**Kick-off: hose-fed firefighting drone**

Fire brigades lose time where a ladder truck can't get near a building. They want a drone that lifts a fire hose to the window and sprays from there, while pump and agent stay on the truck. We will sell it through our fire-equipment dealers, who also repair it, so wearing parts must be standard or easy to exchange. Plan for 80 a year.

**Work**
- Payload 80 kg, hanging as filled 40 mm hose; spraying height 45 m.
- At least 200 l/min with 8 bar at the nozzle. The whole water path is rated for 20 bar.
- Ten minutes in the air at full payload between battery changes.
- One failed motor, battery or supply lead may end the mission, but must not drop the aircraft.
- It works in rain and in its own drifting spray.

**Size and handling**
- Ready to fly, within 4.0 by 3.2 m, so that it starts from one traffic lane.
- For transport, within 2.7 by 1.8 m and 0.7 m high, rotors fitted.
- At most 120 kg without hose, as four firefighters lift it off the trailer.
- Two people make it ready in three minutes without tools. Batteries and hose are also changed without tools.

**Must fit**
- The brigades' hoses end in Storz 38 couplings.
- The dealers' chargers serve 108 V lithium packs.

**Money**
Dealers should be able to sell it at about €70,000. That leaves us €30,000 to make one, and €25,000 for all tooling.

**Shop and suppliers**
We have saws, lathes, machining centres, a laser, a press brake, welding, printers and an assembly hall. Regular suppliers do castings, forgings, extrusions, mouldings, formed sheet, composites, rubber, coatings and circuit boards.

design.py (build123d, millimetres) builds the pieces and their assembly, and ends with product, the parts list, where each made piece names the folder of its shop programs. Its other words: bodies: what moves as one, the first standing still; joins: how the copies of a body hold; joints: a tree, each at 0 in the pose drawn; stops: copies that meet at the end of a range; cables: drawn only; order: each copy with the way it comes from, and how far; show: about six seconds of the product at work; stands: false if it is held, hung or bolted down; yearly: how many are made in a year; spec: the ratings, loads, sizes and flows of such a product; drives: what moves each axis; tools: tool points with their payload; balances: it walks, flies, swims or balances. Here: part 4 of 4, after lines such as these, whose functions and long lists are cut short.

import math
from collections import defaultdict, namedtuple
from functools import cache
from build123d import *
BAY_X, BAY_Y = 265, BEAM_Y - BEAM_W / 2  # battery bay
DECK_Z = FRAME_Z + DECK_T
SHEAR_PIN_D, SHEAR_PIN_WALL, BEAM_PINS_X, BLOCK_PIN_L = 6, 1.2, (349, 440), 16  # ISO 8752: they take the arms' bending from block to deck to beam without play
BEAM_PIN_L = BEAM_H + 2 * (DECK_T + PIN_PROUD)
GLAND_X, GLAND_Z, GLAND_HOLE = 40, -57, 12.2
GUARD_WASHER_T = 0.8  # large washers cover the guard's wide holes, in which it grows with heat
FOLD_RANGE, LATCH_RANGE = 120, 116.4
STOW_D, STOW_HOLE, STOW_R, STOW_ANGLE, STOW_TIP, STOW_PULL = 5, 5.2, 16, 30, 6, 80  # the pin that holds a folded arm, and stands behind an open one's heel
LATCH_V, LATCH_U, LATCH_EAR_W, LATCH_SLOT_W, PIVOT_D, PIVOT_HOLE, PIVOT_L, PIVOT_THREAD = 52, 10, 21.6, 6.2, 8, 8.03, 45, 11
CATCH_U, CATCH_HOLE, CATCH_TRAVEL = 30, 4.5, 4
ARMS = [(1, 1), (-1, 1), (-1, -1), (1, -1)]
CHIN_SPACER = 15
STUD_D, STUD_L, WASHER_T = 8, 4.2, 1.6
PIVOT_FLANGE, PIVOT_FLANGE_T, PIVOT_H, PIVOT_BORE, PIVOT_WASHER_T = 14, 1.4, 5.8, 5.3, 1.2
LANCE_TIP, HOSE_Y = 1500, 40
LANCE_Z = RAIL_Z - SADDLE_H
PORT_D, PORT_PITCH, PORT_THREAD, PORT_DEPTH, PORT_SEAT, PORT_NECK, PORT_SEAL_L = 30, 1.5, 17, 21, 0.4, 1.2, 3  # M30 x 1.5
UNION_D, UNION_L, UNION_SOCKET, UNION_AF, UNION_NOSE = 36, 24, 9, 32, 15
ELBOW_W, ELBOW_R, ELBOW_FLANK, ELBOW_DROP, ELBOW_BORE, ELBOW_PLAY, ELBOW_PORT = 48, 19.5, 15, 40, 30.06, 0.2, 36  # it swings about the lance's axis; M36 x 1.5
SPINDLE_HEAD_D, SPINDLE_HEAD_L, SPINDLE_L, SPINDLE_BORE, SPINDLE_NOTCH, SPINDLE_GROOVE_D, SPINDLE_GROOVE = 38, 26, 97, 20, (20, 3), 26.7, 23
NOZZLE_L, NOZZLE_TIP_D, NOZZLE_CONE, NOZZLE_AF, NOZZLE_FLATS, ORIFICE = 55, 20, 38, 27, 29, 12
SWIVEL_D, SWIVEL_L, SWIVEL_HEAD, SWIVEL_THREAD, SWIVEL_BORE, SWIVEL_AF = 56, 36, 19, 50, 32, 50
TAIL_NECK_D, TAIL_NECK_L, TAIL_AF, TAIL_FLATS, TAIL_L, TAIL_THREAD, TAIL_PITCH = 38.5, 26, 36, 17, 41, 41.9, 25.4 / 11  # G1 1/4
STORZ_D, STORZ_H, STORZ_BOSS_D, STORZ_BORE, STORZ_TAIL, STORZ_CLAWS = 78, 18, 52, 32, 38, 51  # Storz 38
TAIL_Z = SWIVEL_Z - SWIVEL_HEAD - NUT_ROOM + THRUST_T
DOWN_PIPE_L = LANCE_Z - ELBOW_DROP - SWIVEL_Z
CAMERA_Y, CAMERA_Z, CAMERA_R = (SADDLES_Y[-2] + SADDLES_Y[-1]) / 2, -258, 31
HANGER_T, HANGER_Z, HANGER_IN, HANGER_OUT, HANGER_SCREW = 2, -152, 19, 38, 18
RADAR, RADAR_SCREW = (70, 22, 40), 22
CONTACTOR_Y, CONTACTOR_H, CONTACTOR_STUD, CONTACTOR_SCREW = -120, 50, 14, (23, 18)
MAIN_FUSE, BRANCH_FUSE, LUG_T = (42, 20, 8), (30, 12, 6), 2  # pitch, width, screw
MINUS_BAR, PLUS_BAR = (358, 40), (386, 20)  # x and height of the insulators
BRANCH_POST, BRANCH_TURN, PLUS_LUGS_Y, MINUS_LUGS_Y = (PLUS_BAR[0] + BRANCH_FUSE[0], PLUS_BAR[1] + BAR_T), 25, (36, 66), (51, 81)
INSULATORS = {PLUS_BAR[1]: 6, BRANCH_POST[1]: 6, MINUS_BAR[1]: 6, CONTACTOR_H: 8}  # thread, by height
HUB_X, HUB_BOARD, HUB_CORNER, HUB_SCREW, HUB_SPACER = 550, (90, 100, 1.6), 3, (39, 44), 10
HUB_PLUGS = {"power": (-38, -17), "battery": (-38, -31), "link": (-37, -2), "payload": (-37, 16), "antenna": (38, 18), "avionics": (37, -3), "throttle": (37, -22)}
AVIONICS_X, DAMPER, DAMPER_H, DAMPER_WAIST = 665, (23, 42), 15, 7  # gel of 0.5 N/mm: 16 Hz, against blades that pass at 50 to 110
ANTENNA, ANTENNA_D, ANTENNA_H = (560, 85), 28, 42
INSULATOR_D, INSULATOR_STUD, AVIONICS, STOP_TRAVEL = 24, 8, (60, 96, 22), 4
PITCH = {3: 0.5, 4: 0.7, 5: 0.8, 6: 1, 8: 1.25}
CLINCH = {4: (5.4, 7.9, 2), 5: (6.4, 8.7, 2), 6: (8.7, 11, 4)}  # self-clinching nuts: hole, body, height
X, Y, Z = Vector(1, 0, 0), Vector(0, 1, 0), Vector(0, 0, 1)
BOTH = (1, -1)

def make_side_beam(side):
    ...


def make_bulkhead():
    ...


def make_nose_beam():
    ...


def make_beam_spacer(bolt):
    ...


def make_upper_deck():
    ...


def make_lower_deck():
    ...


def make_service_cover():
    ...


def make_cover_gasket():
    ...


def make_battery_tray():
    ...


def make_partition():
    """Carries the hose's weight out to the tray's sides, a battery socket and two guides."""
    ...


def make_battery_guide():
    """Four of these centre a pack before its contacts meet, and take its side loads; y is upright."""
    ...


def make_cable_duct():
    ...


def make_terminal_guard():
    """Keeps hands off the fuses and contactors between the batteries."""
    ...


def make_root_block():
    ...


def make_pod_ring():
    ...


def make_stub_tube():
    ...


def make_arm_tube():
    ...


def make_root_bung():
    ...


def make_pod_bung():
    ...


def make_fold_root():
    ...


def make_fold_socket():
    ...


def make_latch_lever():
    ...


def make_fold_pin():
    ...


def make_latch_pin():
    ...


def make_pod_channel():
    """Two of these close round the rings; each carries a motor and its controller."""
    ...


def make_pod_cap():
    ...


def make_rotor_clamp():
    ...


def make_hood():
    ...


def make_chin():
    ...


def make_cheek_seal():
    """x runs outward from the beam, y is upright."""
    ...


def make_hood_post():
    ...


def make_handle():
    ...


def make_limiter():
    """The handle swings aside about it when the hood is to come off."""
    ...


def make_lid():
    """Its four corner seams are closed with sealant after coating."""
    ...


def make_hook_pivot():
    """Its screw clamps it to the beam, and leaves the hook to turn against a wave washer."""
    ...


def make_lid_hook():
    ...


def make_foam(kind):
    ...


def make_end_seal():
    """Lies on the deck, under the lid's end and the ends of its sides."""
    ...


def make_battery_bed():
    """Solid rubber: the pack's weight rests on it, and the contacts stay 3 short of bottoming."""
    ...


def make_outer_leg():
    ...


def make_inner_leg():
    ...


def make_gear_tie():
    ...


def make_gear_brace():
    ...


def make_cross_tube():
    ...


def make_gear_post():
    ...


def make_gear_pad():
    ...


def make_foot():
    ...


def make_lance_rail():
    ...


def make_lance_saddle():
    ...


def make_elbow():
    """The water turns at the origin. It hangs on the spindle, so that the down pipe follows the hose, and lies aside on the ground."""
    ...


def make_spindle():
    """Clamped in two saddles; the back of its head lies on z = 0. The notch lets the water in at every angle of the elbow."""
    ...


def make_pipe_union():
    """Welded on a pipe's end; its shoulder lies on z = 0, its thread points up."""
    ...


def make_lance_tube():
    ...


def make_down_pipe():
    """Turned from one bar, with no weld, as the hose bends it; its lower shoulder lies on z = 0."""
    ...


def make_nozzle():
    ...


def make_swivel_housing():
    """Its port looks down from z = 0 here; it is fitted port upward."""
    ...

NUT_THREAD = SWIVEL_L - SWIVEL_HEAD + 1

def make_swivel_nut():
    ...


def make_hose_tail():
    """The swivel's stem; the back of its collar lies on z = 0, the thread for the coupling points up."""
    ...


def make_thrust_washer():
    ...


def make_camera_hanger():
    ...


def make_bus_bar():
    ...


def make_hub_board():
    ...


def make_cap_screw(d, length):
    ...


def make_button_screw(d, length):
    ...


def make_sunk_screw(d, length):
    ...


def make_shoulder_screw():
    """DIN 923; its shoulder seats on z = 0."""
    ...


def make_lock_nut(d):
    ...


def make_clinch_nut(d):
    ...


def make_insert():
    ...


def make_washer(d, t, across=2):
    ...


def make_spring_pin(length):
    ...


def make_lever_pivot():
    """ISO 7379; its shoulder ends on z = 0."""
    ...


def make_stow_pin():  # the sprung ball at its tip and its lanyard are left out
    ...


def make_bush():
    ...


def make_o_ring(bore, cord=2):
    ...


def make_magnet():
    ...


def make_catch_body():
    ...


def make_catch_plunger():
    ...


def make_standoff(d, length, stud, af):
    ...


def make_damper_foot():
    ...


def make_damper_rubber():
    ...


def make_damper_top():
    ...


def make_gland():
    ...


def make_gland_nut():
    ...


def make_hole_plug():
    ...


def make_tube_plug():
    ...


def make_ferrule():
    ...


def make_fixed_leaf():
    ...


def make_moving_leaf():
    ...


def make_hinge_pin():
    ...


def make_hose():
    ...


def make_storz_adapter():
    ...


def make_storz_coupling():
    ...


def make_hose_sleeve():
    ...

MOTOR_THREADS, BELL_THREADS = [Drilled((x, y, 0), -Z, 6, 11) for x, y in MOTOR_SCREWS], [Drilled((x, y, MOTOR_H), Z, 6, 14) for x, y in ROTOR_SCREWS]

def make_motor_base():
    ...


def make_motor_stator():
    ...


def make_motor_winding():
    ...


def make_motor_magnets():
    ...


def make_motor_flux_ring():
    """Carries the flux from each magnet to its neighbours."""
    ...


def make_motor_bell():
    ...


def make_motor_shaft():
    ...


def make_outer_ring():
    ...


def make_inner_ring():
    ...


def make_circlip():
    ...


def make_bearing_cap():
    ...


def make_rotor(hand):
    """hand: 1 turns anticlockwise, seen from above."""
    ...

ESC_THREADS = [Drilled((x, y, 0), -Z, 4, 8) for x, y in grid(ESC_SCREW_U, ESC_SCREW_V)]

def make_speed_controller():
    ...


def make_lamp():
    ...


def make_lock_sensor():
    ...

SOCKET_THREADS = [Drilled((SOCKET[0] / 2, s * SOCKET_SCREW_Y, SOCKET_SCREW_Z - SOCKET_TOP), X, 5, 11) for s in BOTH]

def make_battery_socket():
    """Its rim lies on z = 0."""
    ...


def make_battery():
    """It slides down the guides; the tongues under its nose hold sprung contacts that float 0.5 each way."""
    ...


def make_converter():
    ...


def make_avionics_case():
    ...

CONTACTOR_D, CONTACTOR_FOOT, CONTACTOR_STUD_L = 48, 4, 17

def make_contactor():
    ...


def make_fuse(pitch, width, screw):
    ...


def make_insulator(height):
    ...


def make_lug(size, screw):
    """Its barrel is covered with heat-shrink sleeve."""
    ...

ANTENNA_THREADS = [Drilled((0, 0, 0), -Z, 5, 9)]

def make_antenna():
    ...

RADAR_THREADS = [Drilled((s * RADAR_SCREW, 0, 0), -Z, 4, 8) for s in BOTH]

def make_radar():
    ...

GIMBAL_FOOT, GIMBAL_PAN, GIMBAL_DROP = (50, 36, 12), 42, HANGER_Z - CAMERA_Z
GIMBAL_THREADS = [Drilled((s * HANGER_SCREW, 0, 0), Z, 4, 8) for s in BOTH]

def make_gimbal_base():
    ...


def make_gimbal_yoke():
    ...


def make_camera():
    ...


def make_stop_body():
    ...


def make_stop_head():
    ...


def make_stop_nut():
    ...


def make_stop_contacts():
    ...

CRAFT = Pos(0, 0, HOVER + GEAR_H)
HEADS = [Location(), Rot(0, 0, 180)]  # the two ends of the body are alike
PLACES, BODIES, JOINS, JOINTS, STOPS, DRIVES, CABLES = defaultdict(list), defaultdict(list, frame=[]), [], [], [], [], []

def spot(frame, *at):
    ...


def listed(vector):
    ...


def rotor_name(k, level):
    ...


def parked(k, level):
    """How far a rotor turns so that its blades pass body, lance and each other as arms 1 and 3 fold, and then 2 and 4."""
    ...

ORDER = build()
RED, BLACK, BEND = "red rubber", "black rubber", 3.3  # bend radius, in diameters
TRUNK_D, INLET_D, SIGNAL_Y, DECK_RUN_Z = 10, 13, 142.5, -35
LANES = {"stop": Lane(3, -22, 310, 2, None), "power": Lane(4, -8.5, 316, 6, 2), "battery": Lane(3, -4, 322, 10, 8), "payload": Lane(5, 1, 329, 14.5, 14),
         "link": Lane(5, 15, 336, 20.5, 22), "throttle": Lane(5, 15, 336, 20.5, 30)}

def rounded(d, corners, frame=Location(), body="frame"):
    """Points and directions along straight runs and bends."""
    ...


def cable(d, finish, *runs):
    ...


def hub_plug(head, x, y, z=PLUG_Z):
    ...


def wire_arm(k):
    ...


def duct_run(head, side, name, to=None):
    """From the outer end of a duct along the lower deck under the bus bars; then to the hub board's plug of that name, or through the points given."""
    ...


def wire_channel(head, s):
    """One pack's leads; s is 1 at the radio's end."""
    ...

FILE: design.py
def wire_body():
    front, back = HEADS
    face, high = AVIONICS_X - AVIONICS[0] / 2, DECK_Z + DAMPER_H + 10
    for head, s in zip(HEADS, BOTH):
        wire_channel(head, s)
        x, y = ANTENNA
        cable(3, BLACK, rounded(3, [(x, y - ANTENNA_D / 2, DECK_Z + 9), (x, HUB_PLUGS["antenna"][1], DECK_Z + 9), hub_plug(Location(), *HUB_PLUGS["antenna"], DECK_Z + 9), hub_plug(Location(), *HUB_PLUGS["antenna"])], head))
        for name in ("avionics", "throttle")[: 1 + (s < 0)]:
            cable(5, BLACK, rounded(5, [(face, HUB_PLUGS[name][1], high), hub_plug(Location(), *HUB_PLUGS[name], high), hub_plug(Location(), *HUB_PLUGS[name])], head))
        x, z = s * GLAND_X, LANES["payload"].z
        inside = [(x, BAY_Y + 36, GLAND_Z), (x, BAY_Y - 45, GLAND_Z), (x, BAY_Y - 45, z), (x, SIGNAL_Y, z), *duct_run(head, s, "payload")]
        if s > 0:
            z = HANGER_Z - GIMBAL_FOOT[2] / 2
            outside = [(GIMBAL_FOOT[0] / 2, CAMERA_Y, z), (46, CAMERA_Y, z), (46, CAMERA_Y - 30, GLAND_Z)]
        else:
            outside = [(-RADAR_SCREW, CAMERA_Y - RADAR[1] / 2 - y, GLAND_Z) for y in (0, 12)]
        cable(5, BLACK, rounded(5, outside + inside))
    cable(5, BLACK, rounded(5, duct_run(back, 1, "link")[::-1] + duct_run(front, -1, "link")))
    controller = [(HUB_X - 2, 8, LANES["throttle"].over), (HUB_X - 2, 8, high), (face, 8, high)]
    cable(5, BLACK, rounded(5, duct_run(back, -1, "throttle", controller)[::-1] + duct_run(front, 1, "throttle")))


for arm_number in range(len(ARMS)):
    wire_arm(arm_number)
wire_body()


def all_arms(name, value):
    return {f"{name} {n + 1}": value for n in range(len(ARMS))}


def spin(turns):
    return {rotor_name(k, level): 360 * turns + parked(k, level) for k in range(len(ARMS)) for level in BOTH}


SHOW = [{"move": spin(3) | {"camera pan": 45, "camera tilt": -35, "hose": 90, "hose swing": 10}, "seconds": 1.3, "steady": True},
        {"move": spin(7) | {"camera pan": -15, "camera tilt": 10, "hose": -90, "hose swing": -10}, "seconds": 1.6, "steady": True},
        {"move": all_arms("catch", CATCH_TRAVEL) | all_arms("stow pin", STOW_PULL), "seconds": 0.4},
        {"move": all_arms("latch", LATCH_RANGE) | {"hose swing": -45}, "seconds": 0.6},
        {"move": {"fold 1": FOLD_RANGE, "fold 3": FOLD_RANGE}, "seconds": 1},
        {"move": {"fold 2": FOLD_RANGE, "fold 4": FOLD_RANGE}, "seconds": 1},
        {"move": all_arms("stow pin", 0), "seconds": 0.4}]


def copies(piece, name):
    return [place * piece for place in PLACES[name]]


if __name__ == "__main__":
    assembly = Compound(children=[
        *copies(make_side_beam(-1), "Hook beam"),  # Hook beam
        *copies(make_side_beam(1), "Hinge beam"),  # Hinge beam
        *copies(make_clinch_nut(5), "Clinch nut M5"),  # Clinch nut M5
        *copies(make_beam_spacer(6), "Beam spacer"),  # Beam spacer
        *copies(make_cable_duct(), "Cable duct"),  # Cable duct
        *copies(make_clinch_nut(6), "Clinch nut M6"),  # Clinch nut M6
        *copies(make_lower_deck(), "Lower deck"),  # Lower deck
        *copies(make_clinch_nut(4), "Clinch nut M4"),  # Clinch nut M4
        *copies(make_standoff(4, CHIN_SPACER, 8, 7), "Chin spacer"),  # Chin spacer
        *copies(make_standoff(3, HUB_SPACER, 6, 5.5), "Board spacer"),  # Board spacer
        *copies(make_hub_board(), "Hub board"),  # Hub board
        *copies(make_insulator(PLUS_BAR[1]), "Insulator 20"),  # Insulator 20
        *copies(make_insulator(BRANCH_POST[1]), "Insulator 25"),  # Insulator 25
        *copies(make_insulator(MINUS_BAR[1]), "Insulator 40"),  # Insulator 40
        *copies(make_bus_bar(), "Bus bar"),  # Bus bar
        *copies(make_fuse(*BRANCH_FUSE), "Branch fuse"),  # Branch fuse
        *copies(make_lug(10, 6), "Lug 10"),  # Lug 10
        *copies(make_lug(25, 6), "Lug 25"),  # Lug 25
        *copies(make_lug(25, 8), "Lug 25 M8"),  # Lug 25 M8
        *copies(make_lug(50, 8), "Lug 50"),  # Lug 50
        *copies(make_insulator(CONTACTOR_H), "Insulator 50"),  # Insulator 50
        *copies(make_bulkhead(), "Bulkhead"),  # Bulkhead
        *copies(make_nose_beam(), "Nose beam"),  # Nose beam
        *copies(make_beam_spacer(8), "Gear spacer"),  # Gear spacer
        *copies(make_fold_root(), "Fold root"),  # Fold root
        *copies(make_lock_sensor(), "Lock sensor"),  # Lock sensor
        *copies(make_o_ring(58), "Face seal"),  # Face seal
        *copies(make_stub_tube(), "Stub tube"),  # Stub tube
        *copies(make_root_block(), "Root block"),  # Root block
        *copies(make_root_bung(), "Root bung"),  # Root bung
        *copies(make_latch_lever(), "Latch lever"),  # Latch lever
        *copies(make_magnet(), "Magnet"),  # Magnet
        *copies(make_lever_pivot(), "Lever pivot"),  # Lever pivot
        *copies(make_upper_deck(), "Upper deck"),  # Upper deck
        *copies(make_hood_post(), "Hood post"),  # Hood post
        *copies(make_antenna(), "Antenna"),  # Antenna
        *copies(make_damper_foot(), "Damper foot"),  # Damper foot
        *copies(make_damper_rubber(), "Damper rubber"),  # Damper rubber
        *copies(make_damper_top(), "Damper top"),  # Damper top
        *copies(make_avionics_case(), "Radio"),  # Radio
        *copies(make_stop_body(), "Stop button body"),  # Stop button body
        *copies(make_stop_head(), "Stop button head"),  # Stop button head
        *copies(make_stop_nut(), "Stop button nut"),  # Stop button nut
        *copies(make_stop_contacts(), "Stop button contacts"),  # Stop button contacts
        *copies(make_washer(6, WASHER_T), "Washer M6"),  # Washer M6
        *copies(make_avionics_case(), "Flight controller"),  # Flight controller
        *copies(make_hole_plug(), "Hole plug"),  # Hole plug
        *copies(make_spring_pin(BEAM_PIN_L), "Spring pin 90"),  # Spring pin 90
        *copies(make_spring_pin(BLOCK_PIN_L), "Spring pin 16"),  # Spring pin 16
        *copies(make_battery_guide(), "Battery guide"),  # Battery guide
        *copies(make_battery_tray(), "Battery tray"),  # Battery tray
        *copies(make_gland(), "Gland"),  # Gland
        *copies(make_gland_nut(), "Gland nut"),  # Gland nut
        *copies(make_battery_bed(), "Battery bed"),  # Battery bed
        *copies(make_lance_rail(), "Lance rail"),  # Lance rail
        *copies(make_partition(), "Partition"),  # Partition
        *copies(make_radar(), "Radar"),  # Radar
        *copies(make_lance_saddle(), "Lance saddle"),  # Lance saddle
        *copies(make_elbow(), "Elbow"),  # Elbow
        *copies(make_spindle(), "Spindle"),  # Spindle
        *copies(make_o_ring(26.5), "Spindle seal"),  # Spindle seal
        *copies(make_lance_tube(), "Lance tube"),  # Lance tube
        *copies(make_pipe_union(), "Pipe union"),  # Pipe union
        *copies(make_o_ring(27), "Union seal"),  # Union seal
        *copies(make_nozzle(), "Nozzle"),  # Nozzle
        *copies(make_down_pipe(), "Down pipe"),  # Down pipe
        *copies(make_o_ring(33), "Elbow seal"),  # Elbow seal
        *copies(make_swivel_housing(), "Swivel housing"),  # Swivel housing
        *copies(make_hose_tail(), "Hose tail"),  # Hose tail
        *copies(make_o_ring(28), "Swivel seal"),  # Swivel seal
        *copies(make_thrust_washer(), "Thrust washer"),  # Thrust washer
        *copies(make_swivel_nut(), "Swivel nut"),  # Swivel nut
        *copies(make_camera_hanger(), "Camera hanger"),  # Camera hanger
        *copies(make_gimbal_base(), "Gimbal base"),  # Gimbal base
        *copies(make_gimbal_yoke(), "Gimbal yoke"),  # Gimbal yoke
        *copies(make_camera(), "Camera"),  # Camera
        *copies(make_contactor(), "Contactor"),  # Contactor
        *copies(make_converter(), "Converter"),  # Converter
        *copies(make_fuse(*MAIN_FUSE), "Fuse"),  # Fuse
        *copies(make_battery_socket(), "Battery socket"),  # Battery socket
        *copies(make_washer(6, WASHER_T, 3), "Large washer M6"),  # Large washer M6
        *copies(make_terminal_guard(), "Terminal guard"),  # Terminal guard
        *copies(make_washer(3, GUARD_WASHER_T, 3), "Large washer M3"),  # Large washer M3
        *copies(make_cheek_seal(), "Cheek seal"),  # Cheek seal
        *copies(make_chin(), "Chin"),  # Chin
        *copies(make_cross_tube(), "Cross tube"),  # Cross tube
        *copies(make_gear_post(), "Gear post"),  # Gear post
        *copies(make_gear_tie(), "Gear tie"),  # Gear tie
        *copies(make_foot(), "Foot"),  # Foot
        *copies(make_outer_leg(), "Outer leg"),  # Outer leg
        *copies(make_inner_leg(), "Inner leg"),  # Inner leg
        *copies(make_gear_brace(), "Gear brace"),  # Gear brace
        *copies(make_gear_pad(), "Gear pad"),  # Gear pad
        *copies(make_ferrule(), "Ferrule"),  # Ferrule
        *copies(make_tube_plug(), "Tube plug"),  # Tube plug
        *copies(make_washer(8, WASHER_T), "Washer M8"),  # Washer M8
        *copies(make_hood(), "Hood"),  # Hood
        *copies(make_handle(), "Handle"),  # Handle
        *copies(make_limiter(), "Limiter"),  # Limiter
        *copies(make_fold_socket(), "Fold socket"),  # Fold socket
        *copies(make_bush(), "Bush"),  # Bush
        *copies(make_arm_tube(), "Arm tube"),  # Arm tube
        *copies(make_pod_bung(), "Pod bung"),  # Pod bung
        *copies(make_pod_ring(), "Pod ring"),  # Pod ring
        *copies(make_pod_channel(), "Pod channel"),  # Pod channel
        *copies(make_motor_base(), "Motor base"),  # Motor base
        *copies(make_motor_stator(), "Motor stator"),  # Motor stator
        *copies(make_motor_winding(), "Motor winding"),  # Motor winding
        *copies(make_outer_ring(), "Motor outer ring"),  # Motor outer ring
        *copies(make_bearing_cap(), "Motor bearing cap"),  # Motor bearing cap
        *copies(make_motor_bell(), "Motor bell"),  # Motor bell
        *copies(make_motor_magnets(), "Motor magnets"),  # Motor magnets
        *copies(make_motor_flux_ring(), "Motor flux ring"),  # Motor flux ring
        *copies(make_motor_shaft(), "Motor shaft"),  # Motor shaft
        *copies(make_inner_ring(), "Motor inner ring"),  # Motor inner ring
        *copies(make_circlip(), "Motor circlip"),  # Motor circlip
        *copies(make_speed_controller(), "Speed controller"),  # Speed controller
        *copies(make_pod_cap(), "Pod cap"),  # Pod cap
        *copies(make_insert(), "Insert"),  # Insert
        *copies(make_lamp(), "Lamp"),  # Lamp
        *copies(make_fold_pin(), "Fold pin"),  # Fold pin
        *copies(make_latch_pin(), "Latch pin"),  # Latch pin
        *copies(make_stow_pin(), "Stow pin"),  # Stow pin
        *copies(make_catch_body(), "Catch body"),  # Catch body
        *copies(make_catch_plunger(), "Catch plunger"),  # Catch plunger
        *copies(make_cover_gasket(), "Cover gasket"),  # Cover gasket
        *copies(make_service_cover(), "Service cover"),  # Service cover
        *copies(make_end_seal(), "End seal"),  # End seal
        *copies(make_foam("seal"), "Lid seal"),  # Lid seal
        *copies(make_battery(), "Battery"),  # Battery
        *copies(make_lid(), "Lid"),  # Lid
        *copies(make_foam("lid"), "Lid pad"),  # Lid pad
        *copies(make_shoulder_screw(), "Shoulder screw"),  # Shoulder screw
        *copies(make_fixed_leaf(), "Hinge fixed leaf"),  # Hinge fixed leaf
        *copies(make_hinge_pin(), "Hinge pin"),  # Hinge pin
        *copies(make_moving_leaf(), "Hinge moving leaf"),  # Hinge moving leaf
        *copies(make_hook_pivot(), "Hook pivot"),  # Hook pivot
        *copies(make_lid_hook(), "Lid hook"),  # Lid hook
        *copies(make_washer(8, WASHER_T), "Nylon washer"),  # Nylon washer
        *copies(make_washer(8, 0.5), "Wave washer"),  # Wave washer
        *copies(make_washer(5, PIVOT_WASHER_T, 3), "Large washer M5"),  # Large washer M5
        *copies(make_rotor(1), "Left rotor"),  # Left rotor
        *copies(make_rotor_clamp(), "Rotor clamp"),  # Rotor clamp
        *copies(make_rotor(-1), "Right rotor"),  # Right rotor
        *copies(make_storz_adapter(), "Storz adapter"),  # Storz adapter
        *copies(make_storz_coupling(), "Storz coupling"),  # Storz coupling
        *copies(make_hose(), "Hose"),  # Hose
        *copies(make_hose_sleeve(), "Hose sleeve"),  # Hose sleeve
        *copies(make_button_screw(4, 8), "Button screw M4x8"),  # Button screw M4x8
        *copies(make_button_screw(5, 12), "Button screw M5x12"),  # Button screw M5x12
        *copies(make_lock_nut(6), "Lock nut M6"),  # Lock nut M6
        *copies(make_lock_nut(8), "Lock nut M8"),  # Lock nut M8
        *copies(make_cap_screw(3, 6), "Screw M3x6"),  # Screw M3x6
        *copies(make_cap_screw(3, 8), "Screw M3x8"),  # Screw M3x8
        *copies(make_cap_screw(4, 6), "Screw M4x6"),  # Screw M4x6
        *copies(make_cap_screw(4, 8), "Screw M4x8"),  # Screw M4x8
        *copies(make_cap_screw(4, 10), "Screw M4x10"),  # Screw M4x10
        *copies(make_cap_screw(4, 12), "Screw M4x12"),  # Screw M4x12
        *copies(make_cap_screw(5, 10), "Screw M5x10"),  # Screw M5x10
        *copies(make_cap_screw(5, 12), "Screw M5x12"),  # Screw M5x12
        *copies(make_cap_screw(5, 16), "Screw M5x16"),  # Screw M5x16
        *copies(make_cap_screw(5, 45), "Screw M5x45"),  # Screw M5x45
        *copies(make_cap_screw(5, 50), "Screw M5x50"),  # Screw M5x50
        *copies(make_cap_screw(6, 10), "Screw M6x10"),  # Screw M6x10
        *copies(make_cap_screw(6, 12), "Screw M6x12"),  # Screw M6x12
        *copies(make_cap_screw(6, 16), "Screw M6x16"),  # Screw M6x16
        *copies(make_cap_screw(6, 20), "Screw M6x20"),  # Screw M6x20
        *copies(make_cap_screw(6, 35), "Screw M6x35"),  # Screw M6x35
        *copies(make_cap_screw(6, 95), "Screw M6x95"),  # Screw M6x95
        *copies(make_cap_screw(6, 100), "Screw M6x100"),  # Screw M6x100
        *copies(make_cap_screw(8, 16), "Screw M8x16"),  # Screw M8x16
        *copies(make_cap_screw(8, 100), "Screw M8x100"),  # Screw M8x100
        *copies(make_sunk_screw(6, 16), "Sunk screw M6x16"),  # Sunk screw M6x16
        *copies(make_sunk_screw(6, 20), "Sunk screw M6x20"),  # Sunk screw M6x20
    ])


def made(folder, material, finish="black anodised", **words):
    return {"folder": folder, "material": material, "finish": finish, **words}


def bought(name, material, finish, grams, **words):
    return {"bought": name, "material": material, "finish": finish, "grams": grams, **words}


def male(d, start, end, pitch=None):
    return {"male": True, "d": d, "pitch": pitch or PITCH[d], "from": listed(Vector(start)), "to": listed(Vector(end))}


def female(d, start, end, pitch=None):
    return male(d, start, end, pitch) | {"male": False}


def tapped(holes):
    return [female(hole.d, hole.at, Vector(hole.at) - hole.way * hole.depth) for hole in holes]


ALLOY, SHEET, POWDER = "aluminium 6061-T6", "aluminium 5052-H32", "black paint"
MOTOR = "brushless outrunner motor, 148 mm, 37 rpm/V, 108 V, 60 A, IP35"
GIMBAL = "two-axis servo gimbal, brushless motors, with zoom and thermal camera, 12 V 8 W, CAN and Ethernet"
CATCH, HINGE = "index plunger M8x1, pin 4, travel 4, no rest position", "torque hinge 60 x 60, left, 5 N m, for M6"
BUFFER, BUTTON = "gel vibration mount 15 x 15 M4, waisted, 0.5 N/mm, stud 10 mm and tapped hole", "emergency stop button 16 mm, 30 mm head, twist release, 2 NC"
STORZ = "Storz 38 coupling, forged, 25 bar: adapter with G1 1/4 female thread, and hose half with 40 mm tail"
PORT = female(PORT_D, Z * PORT_SEAL_L, Z * PORT_THREAD, PORT_PITCH)

product = {
    "name": "Hose-fed firefighting drone, coaxial X8",
    "yearly": 80,
    "pieces": {
        "Hook beam": made("hook_beam", ALLOY),
        "Hinge beam": made("hinge_beam", ALLOY),
        "Bulkhead": made("bulkhead", ALLOY),
        "Nose beam": made("nose_beam", ALLOY),
        "Beam spacer": made("beam_spacer", ALLOY, "aluminium"),
        "Gear spacer": made("gear_spacer", ALLOY, "aluminium"),
        "Upper deck": made("upper_deck", ALLOY),
        "Lower deck": made("lower_deck", ALLOY),
        "Service cover": made("service_cover", SHEET),
        "Cover gasket": made("cover_gasket", "rubber EPDM", "black rubber"),
        "Battery tray": made("battery_tray", SHEET),
        "Partition": made("partition", SHEET),
        "Battery guide": made("battery_guide", "PA12", "black plastic"),
        "Cable duct": made("cable_duct", "PVC", "black plastic"),
        "Terminal guard": made("terminal_guard", "PC", "clear"),
        "Root block": made("root_block", ALLOY),
        "Stub tube": made("stub_tube", "aluminium 7075-T6"),
        "Arm tube": made("arm_tube", "aluminium 7075-T6"),
        "Root bung": made("root_bung", "rubber EPDM", "black rubber"),
        "Pod bung": made("pod_bung", "rubber EPDM", "black rubber"),
        "Fold root": made("fold_root", "aluminium 7075-T6"),
        "Fold socket": made("fold_socket", "aluminium 7075-T6"),
        "Latch lever": made("latch_lever", "aluminium 7075-T6"),
        "Fold pin": made("fold_pin", "alloy steel 42CrMo4", "nickel"),
        "Latch pin": made("latch_pin", "alloy steel 42CrMo4", "nickel"),
        "Pod ring": made("pod_ring", ALLOY),
        "Pod channel": made("pod_channel", SHEET),
        "Pod cap": made("pod_cap", "ASA", "black plastic"),
        "Rotor clamp": made("rotor_clamp", ALLOY),
        "Hood": made("hood", "ABS", "#d0202e plastic"),
        "Chin": made("chin", "ABS", "black plastic"),
        "Cheek seal": made("cheek_seal", "foam", "black rubber"),
        "Hood post": made("hood_post", ALLOY),
        "Handle": made("handle", "PA6-GF30", "black plastic"),
        "Limiter": made("limiter", "stainless steel 303", "stainless steel"),
        "Lid": made("lid", SHEET, POWDER),
        "Hook pivot": made("hook_pivot", "stainless steel 303", "stainless steel"),
        "Lid hook": made("lid_hook", "stainless steel 304", "stainless steel"),
        "Lid seal": made("lid_seal", "foam", "black rubber"),
        "End seal": made("end_seal", "foam", "black rubber"),
        "Lid pad": made("lid_pad", "foam", "black rubber"),
        "Battery bed": made("battery_bed", "rubber EPDM", "black rubber"),
        "Outer leg": made("outer_leg", ALLOY, POWDER),
        "Inner leg": made("inner_leg", ALLOY, POWDER),
        "Gear tie": made("gear_tie", ALLOY, POWDER),
        "Gear brace": made("gear_brace", ALLOY, POWDER),
        "Cross tube": made("cross_tube", ALLOY, POWDER),
        "Gear post": made("gear_post", ALLOY, POWDER),
        "Gear pad": made("gear_pad", ALLOY, POWDER),
        "Foot": made("foot", ALLOY, POWDER),
        "Lance rail": made("lance_rail", ALLOY),
        "Lance saddle": made("lance_saddle", ALLOY),
        "Elbow": made("elbow", ALLOY, threads=[female(ELBOW_PORT, Z * (PORT_SEAL_L - ELBOW_DROP), Z * (PORT_THREAD - ELBOW_DROP), PORT_PITCH)]),
        "Spindle": made("spindle", "stainless steel 303", "stainless steel", threads=[female(PORT_D, Z * (SPINDLE_HEAD_L - PORT_SEAL_L), Z * (SPINDLE_HEAD_L - PORT_THREAD), PORT_PITCH)]),
        "Pipe union": made("pipe_union", ALLOY, threads=[male(PORT_D, Z * PORT_SEAL_L, Z * UNION_NOSE, PORT_PITCH)]),
        "Lance tube": made("lance_tube", ALLOY),
        "Down pipe": made("down_pipe", ALLOY, threads=[male(d, Z * (z + s * PORT_SEAL_L), Z * (z + s * UNION_NOSE), PORT_PITCH) for d, z, s in ((ELBOW_PORT, DOWN_PIPE_L, 1), (PORT_D, 0, -1))]),
        "Nozzle": made("nozzle", ALLOY, threads=[PORT]),
        "Swivel housing": made("swivel_housing", ALLOY, threads=[PORT, male(SWIVEL_THREAD, Z * (SWIVEL_HEAD + 3), Z * SWIVEL_L, PORT_PITCH)]),
        "Swivel nut": made("swivel_nut", ALLOY, threads=[female(SWIVEL_THREAD, Z * 0, Z * NUT_THREAD, PORT_PITCH)]),
        "Hose tail": made("hose_tail", "stainless steel 303", "stainless steel", threads=[male(TAIL_THREAD, Z * TAIL_NECK_L, Z * TAIL_L, TAIL_PITCH)]),
        "Thrust washer": made("thrust_washer", "acetal (POM)", "white plastic"),
        "Camera hanger": made("camera_hanger", SHEET),
        "Bus bar": made("bus_bar", "copper", "tin"),
        "Hub board": made("hub_board", "FR4", "green plastic"),
        "Motor base": bought(MOTOR, "aluminium", "black anodised", 310, threads=tapped(MOTOR_THREADS)),
        "Motor stator": bought(MOTOR, "electrical steel", "dark grey paint", 720),
        "Motor winding": bought(MOTOR, "copper", "copper", 360),
        "Motor outer ring": bought(MOTOR, "steel", "steel", 48),
        "Motor inner ring": bought(MOTOR, "steel", "steel", 21),
        "Motor bearing cap": bought(MOTOR, "aluminium", "black anodised", 10),
        "Motor bell": bought(MOTOR, "aluminium", "black anodised", 320, threads=tapped(BELL_THREADS)),
        "Motor magnets": bought(MOTOR, "neodymium", "chrome", 240),
        "Motor flux ring": bought(MOTOR, "steel", "blackened steel", 248),
        "Motor shaft": bought(MOTOR, "steel", "steel", 150),
        "Motor circlip": bought(MOTOR, "spring steel", "blackened steel", 1.3),
        "Left rotor": bought("two-blade carbon propeller 48 x 20 inch, anticlockwise", "carbon composite", "black plastic", 420),
        "Right rotor": bought("two-blade carbon propeller 48 x 20 inch, clockwise", "carbon composite", "black plastic", 420),
        "Speed controller": bought("field-oriented motor speed controller 30-130 V, 60 A, 150 A peak, isolated CAN and PWM inputs, IP67", "aluminium", "dark grey paint", 650, threads=tapped(ESC_THREADS)),
        "Battery": bought("lithium polymer battery pack 28S, 108 V, 20 Ah, 20 C, 30 C for 5 s, with switching protection board, auxiliary output, thermistors and CAN", "PC", "dark grey plastic", 15000),
        "Battery socket": bought("touch-proof blade battery socket 350 A, 600 A for 5 s, with auxiliary and data contacts", "PA6", "black plastic", 180, threads=tapped(SOCKET_THREADS)),
        "Contactor": bought("sealed DC contactor 500 A 200 V, 1,000 A for 10 s, coil 12 V 3 W with suppressor, precharge", "PA6", "black plastic", 330, threads=[male(8, (0, s * CONTACTOR_STUD, CONTACTOR_H), (0, s * CONTACTOR_STUD, CONTACTOR_H + CONTACTOR_STUD_L)) for s in BOTH]),
        "Fuse": bought("bolt-down fuse 500 A 150 V DC, M8", "copper", "white plastic", 45),
        "Branch fuse": bought("bolt-down fuse 100 A 150 V DC, M6", "copper", "white plastic", 9),
        "Converter": bought("potted DC-DC converter 70-130 V to 12 V, 100 W, fused input, two separately limited outputs", "aluminium", "aluminium", 120),
        "Flight controller": bought("triple-redundant flight controller, two inputs of 12 V 6 W, three CAN buses, eight PWM outputs, sealed", "aluminium", "aluminium", 180),
        "Radio": bought("control and video radio with built-in aerials, 12 V 10 W, CAN and Ethernet", "aluminium", "dark grey paint", 160),
        "Antenna": bought("RTK GNSS receiver with helix antenna, 5 V 1 W, CAN", "ABS", "black plastic", 40, threads=tapped(ANTENNA_THREADS)),
        "Radar": bought("ranging radar 60 GHz, 12 V 3 W, CAN, IP67", "PC", "black plastic", 110, threads=tapped(RADAR_THREADS)),
        "Gimbal base": bought(GIMBAL, "aluminium", "black anodised", 110, threads=tapped(GIMBAL_THREADS)),
        "Gimbal yoke": bought(GIMBAL, "aluminium", "black anodised", 100),
        "Camera": bought(GIMBAL, "PC", "black plastic", 180),
        "Lamp": bought("LED navigation lamp 22 mm, 12 V 1 W, IP67", "PC", "dark grey plastic", 12),
        "Lock sensor": bought("Hall switch 6.5 x 14, 5 V", "stainless steel", "stainless steel", 3),
        "Stop button body": bought(BUTTON, "PA6", "black plastic", 5, threads=[male(16, Z * -9.5, Z * -0.5, 1)]),
        "Stop button head": bought(BUTTON, "PA6", "red plastic", 6),
        "Stop button nut": bought(BUTTON, "PA6", "grey plastic", 1.5, threads=[female(16, Z * -5.9, Z * -2, 1)]),
        "Stop button contacts": bought(BUTTON, "PA6", "grey plastic", 5),

        **{f"Insulator {h}": bought(f"standoff insulator M{d}, {h} high, stud and tapped hole", "bakelite", "#7a1c14 plastic", h, threads=[male(d, Z * 0, Z * -INSULATOR_STUD), female(d, Z * h, Z * (h - d - 4))]) for h, d in INSULATORS.items()},
        **{name: bought(f"bare ring terminal {size} mm2, M{d}", "copper, tinned", "tin", grams) for name, size, d, grams in (("Lug 10", 10, 6, 3.6), ("Lug 25", 25, 6, 7.5), ("Lug 25 M8", 25, 8, 6.6), ("Lug 50", 50, 8, 17))},
        "Hose": bought("lay-flat fire hose 40 mm, 25 bar, woven jacket", "rubber", "#e6e0d8 plastic", 250),
        "Hose sleeve": bought("pressed binding sleeve 50 x 38 for 40 mm fire hose, 25 bar", "aluminium", "black anodised", 40),
        "Storz adapter": bought(STORZ, "aluminium", "black anodised", 170, threads=[female(TAIL_THREAD, Z * 2 * STORZ_H, Z * (2 * STORZ_H - TAIL_L + TAIL_NECK_L), TAIL_PITCH)]),
        "Storz coupling": bought(STORZ, "aluminium", "black anodised", 180),
        "Catch body": bought(CATCH, "zinc steel", "zinc steel", 6, threads=[male(8, Z * -1, Z * -15, 1)]),
        "Catch plunger": bought(CATCH, "steel pin, blackened, with a pa6 knob", "black", 6),
        "Hinge fixed leaf": bought(HINGE, "zinc die-cast", "black powder coated", 101),
        "Hinge moving leaf": bought(HINGE, "zinc die-cast", "black powder coated", 83),
        "Hinge pin": bought(HINGE, "stainless steel 303", "stainless steel", 23),
        "Damper foot": bought(BUFFER, "zinc steel", "zinc steel", 2.9, threads=[male(4, Z * 0, Z * -10)]),
        "Damper rubber": bought(BUFFER, "silicone", "grey rubber", 1.2, flexible=True),
        "Damper top": bought(BUFFER, "zinc steel", "zinc steel", 2.3, threads=[female(4, Z * DAMPER_H, Z * (DAMPER_H - 4))]),
        "Bush": bought("flanged composite bush 10 x 12 x 12, flange 18", "steel", "steel", 4.2),
        "Board spacer": bought("male-female hexagon standoff M3 x 10 + 6, 5.5 across flats, brass", "brass", "brass", 2.2, threads=[male(3, Z * -0.75, Z * -6), female(3, Z * HUB_SPACER, Z * (HUB_SPACER - 6))]),
        "Chin spacer": bought("male-female hexagon standoff M4 x 15 + 8, 7 across flats, brass", "brass", "brass", 5.3, threads=[male(4, Z * -1.05, Z * -8), female(4, Z * CHIN_SPACER, Z * (CHIN_SPACER - 8))]),
        "Gland": bought("cable gland M12 x 1.5 for 3 to 5 mm, black nylon", "PA6", "black plastic", 3.9, threads=[male(12, Z * 0, Z * -7, 1.5)]),
        "Gland nut": bought("gland locknut M12 x 1.5, black nylon", "PA6", "black plastic", 1, threads=[female(12, Z * 0, Z * 5, 1.5)]),
        "Hole plug": bought("hole plug 16 mm, flat head 20, panel 0.8 to 3.2", "pa66", "black plastic", 1),
        "Tube plug": bought("tube end plug or cap, plug for tube dia. 30 x 1-2.5", "polyethylene", "black plastic", 3.9),
        "Ferrule": bought("heavy rubber ferrule for tube dia. 32, 46 outside, 50 shore a", "rubber", "black rubber", 24),
        "Shoulder screw": bought("shoulder screw DIN 923 M6, shoulder 8 x 4.2", "stainless steel", "stainless steel", 6, threads=[male(6, Z * 0, Z * -9)]),
        "Face seal": {"bought": "ORING 58x2", "material": "rubber EPDM"},
        "Union seal": {"bought": "ORING 27x2", "material": "rubber EPDM"},
        "Swivel seal": {"bought": "ORING 28x2", "material": "rubber EPDM"},
        "Spindle seal": {"bought": "ORING 26.5x2", "material": "rubber EPDM"},
        "Elbow seal": {"bought": "ORING 33x2", "material": "rubber EPDM"},
        "Magnet": {"bought": "MAGNET 4x3"},
        "Lever pivot": bought("shoulder screw 8 x 45, M6, ISO 7379, class 12.9, zinc flake", "alloy steel 42CrMo4", "zinc steel", 25, threads=[male(6, Z * 0, Z * -PIVOT_THREAD)]),
        "Stow pin": bought("detent pin 5 x 80 with ring and lanyard, stainless, 12 kN double shear", "stainless steel 304", "stainless steel", 16),
        **{f"Spring pin {length}": bought(f"slotted spring pin ISO 8752 6 x {length}, heavy duty, 26.04 kN", "spring steel", "zinc steel", round(0.135 * length, 1)) for length in (BEAM_PIN_L, BLOCK_PIN_L)},
        "Washer M6": {"bought": "ISO7089 M6"},
        "Washer M8": {"bought": "ISO7089 M8"},
        "Nylon washer": {"bought": "NYLON M8"},
        "Wave washer": {"bought": "DIN137 M8"},
        "Large washer M3": bought("large or penny washer ISO7093 M3, 9 x 0.8, zinc steel", "zinc steel", "zinc steel", 0.35),
        "Large washer M5": bought("large or penny washer ISO7093 M5, 15 x 1.2, zinc steel", "zinc steel", "zinc steel", 1.5),
        "Large washer M6": bought("large or penny washer ISO7093 M6, 18 x 1.6, zinc steel", "zinc steel", "zinc steel", 2.8),
        "Insert": {"bought": "INSERT M3x4"},
        **{f"Clinch nut M{d}": {"bought": f"CLINCH M{d}"} for d in CLINCH},
        **{name: {"bought": f"{standard} {name.split()[-1]}", "finish": "blackened steel"}
           for kind, standard in (("Screw M", "ISO4762"), ("Button screw M", "ISO7380"), ("Sunk screw M", "ISO10642"), ("Lock nut M", "ISO7040")) for name in PLACES if name.startswith(kind)},
    },
    "bodies": dict(BODIES),
    "joins": JOINS,
    "joints": sorted(JOINTS, key=lambda j: j["on"] != "frame"),
    "stops": STOPS,
    "drives": DRIVES,
    "tools": [{"on": "Hose tail-1", "at": listed(spot(CRAFT, 0, HOSE_Y, TAIL_Z - TAIL_L)), "payload_kg": 80}],
    "balances": True,
    "stands": False,
    # At 186 kg each rotor lifts 228 N at about 2,100 rpm and 15 N m. At 108 V under load they reach 3,200 rpm, and the eight lift 2.3 times that. At 8 bar the nozzle gives 265 l/min and pushes back with 175 N.
    # 108 V: 125 A hovering empty, 300 A at 186 kg, 1,130 A for 3 s. Each pack has its own channel and bears half of this, or the whole hover: socket, 50 mm2 lead, 500 A fuse, contactor.
    #   Each channel feeds the bus bars of both ends by 25 mm2 silicone trunks (75 A hovering, 280 A for 3 s). From the bars a 100 A fuse and a 10 mm2 pair go to each controller (38 A hovering, 140 A for 3 s), and three phases to its motor.
    #   A pack switches its output on only when it is seated, and within 2 V of the other. Without its pack a channel's contactor is open, so the empty socket is dead.
    # 12 V, 8 A from each channel's converter. Its own pack feeds it through the socket's auxiliary contacts, which are apart from the blades, so the bus can't keep it alive.
    #   One output goes to the hub board of that end, and over the link to the other; diodes let either feed both boards. The link lead crosses pins 2 and 3 (12 V in and out); its other four run straight.
    #   On the boards flight controller, radio, radar, gimbal and each lamp have a fuse of their own; the flight controller is fed from both.
    # Stop: the converter's other output, 0.25 A, feeds only its contactor's coil, through one of the button's two closed contacts. No processor or board lies in this loop; the button cuts all eight drives.
    # 5 V and 3.3 V, 0.3 A: made on each hub board for its processor, its antenna and two lock sensors.
    # Throttle: a lead from the flight controller to each hub board carries that end's own CAN bus (500 kbit/s) and, as a fall-back, one PWM line for each controller. The controllers sense the rotors' angles from the phases.
    # A third CAN bus joins flight controller, both packs, both hub boards, antennas, radar, gimbal and radio. The camera's pictures reach the radio over two Ethernet pairs, from plug to plug of the front hub board.
    "cables": CABLES,
    "order": ORDER,
    "show": SHOW,
    "spec": {"grams": 100000,  # estimate
             "volts": 108,
             "flows": [{"of": "water", "bar": 20, "in": [0, HOSE_Y, 5], "out": listed(spot(CRAFT, 0, LANCE_TIP - 3, LANCE_Z)), "bore": ORIFICE}]},
}
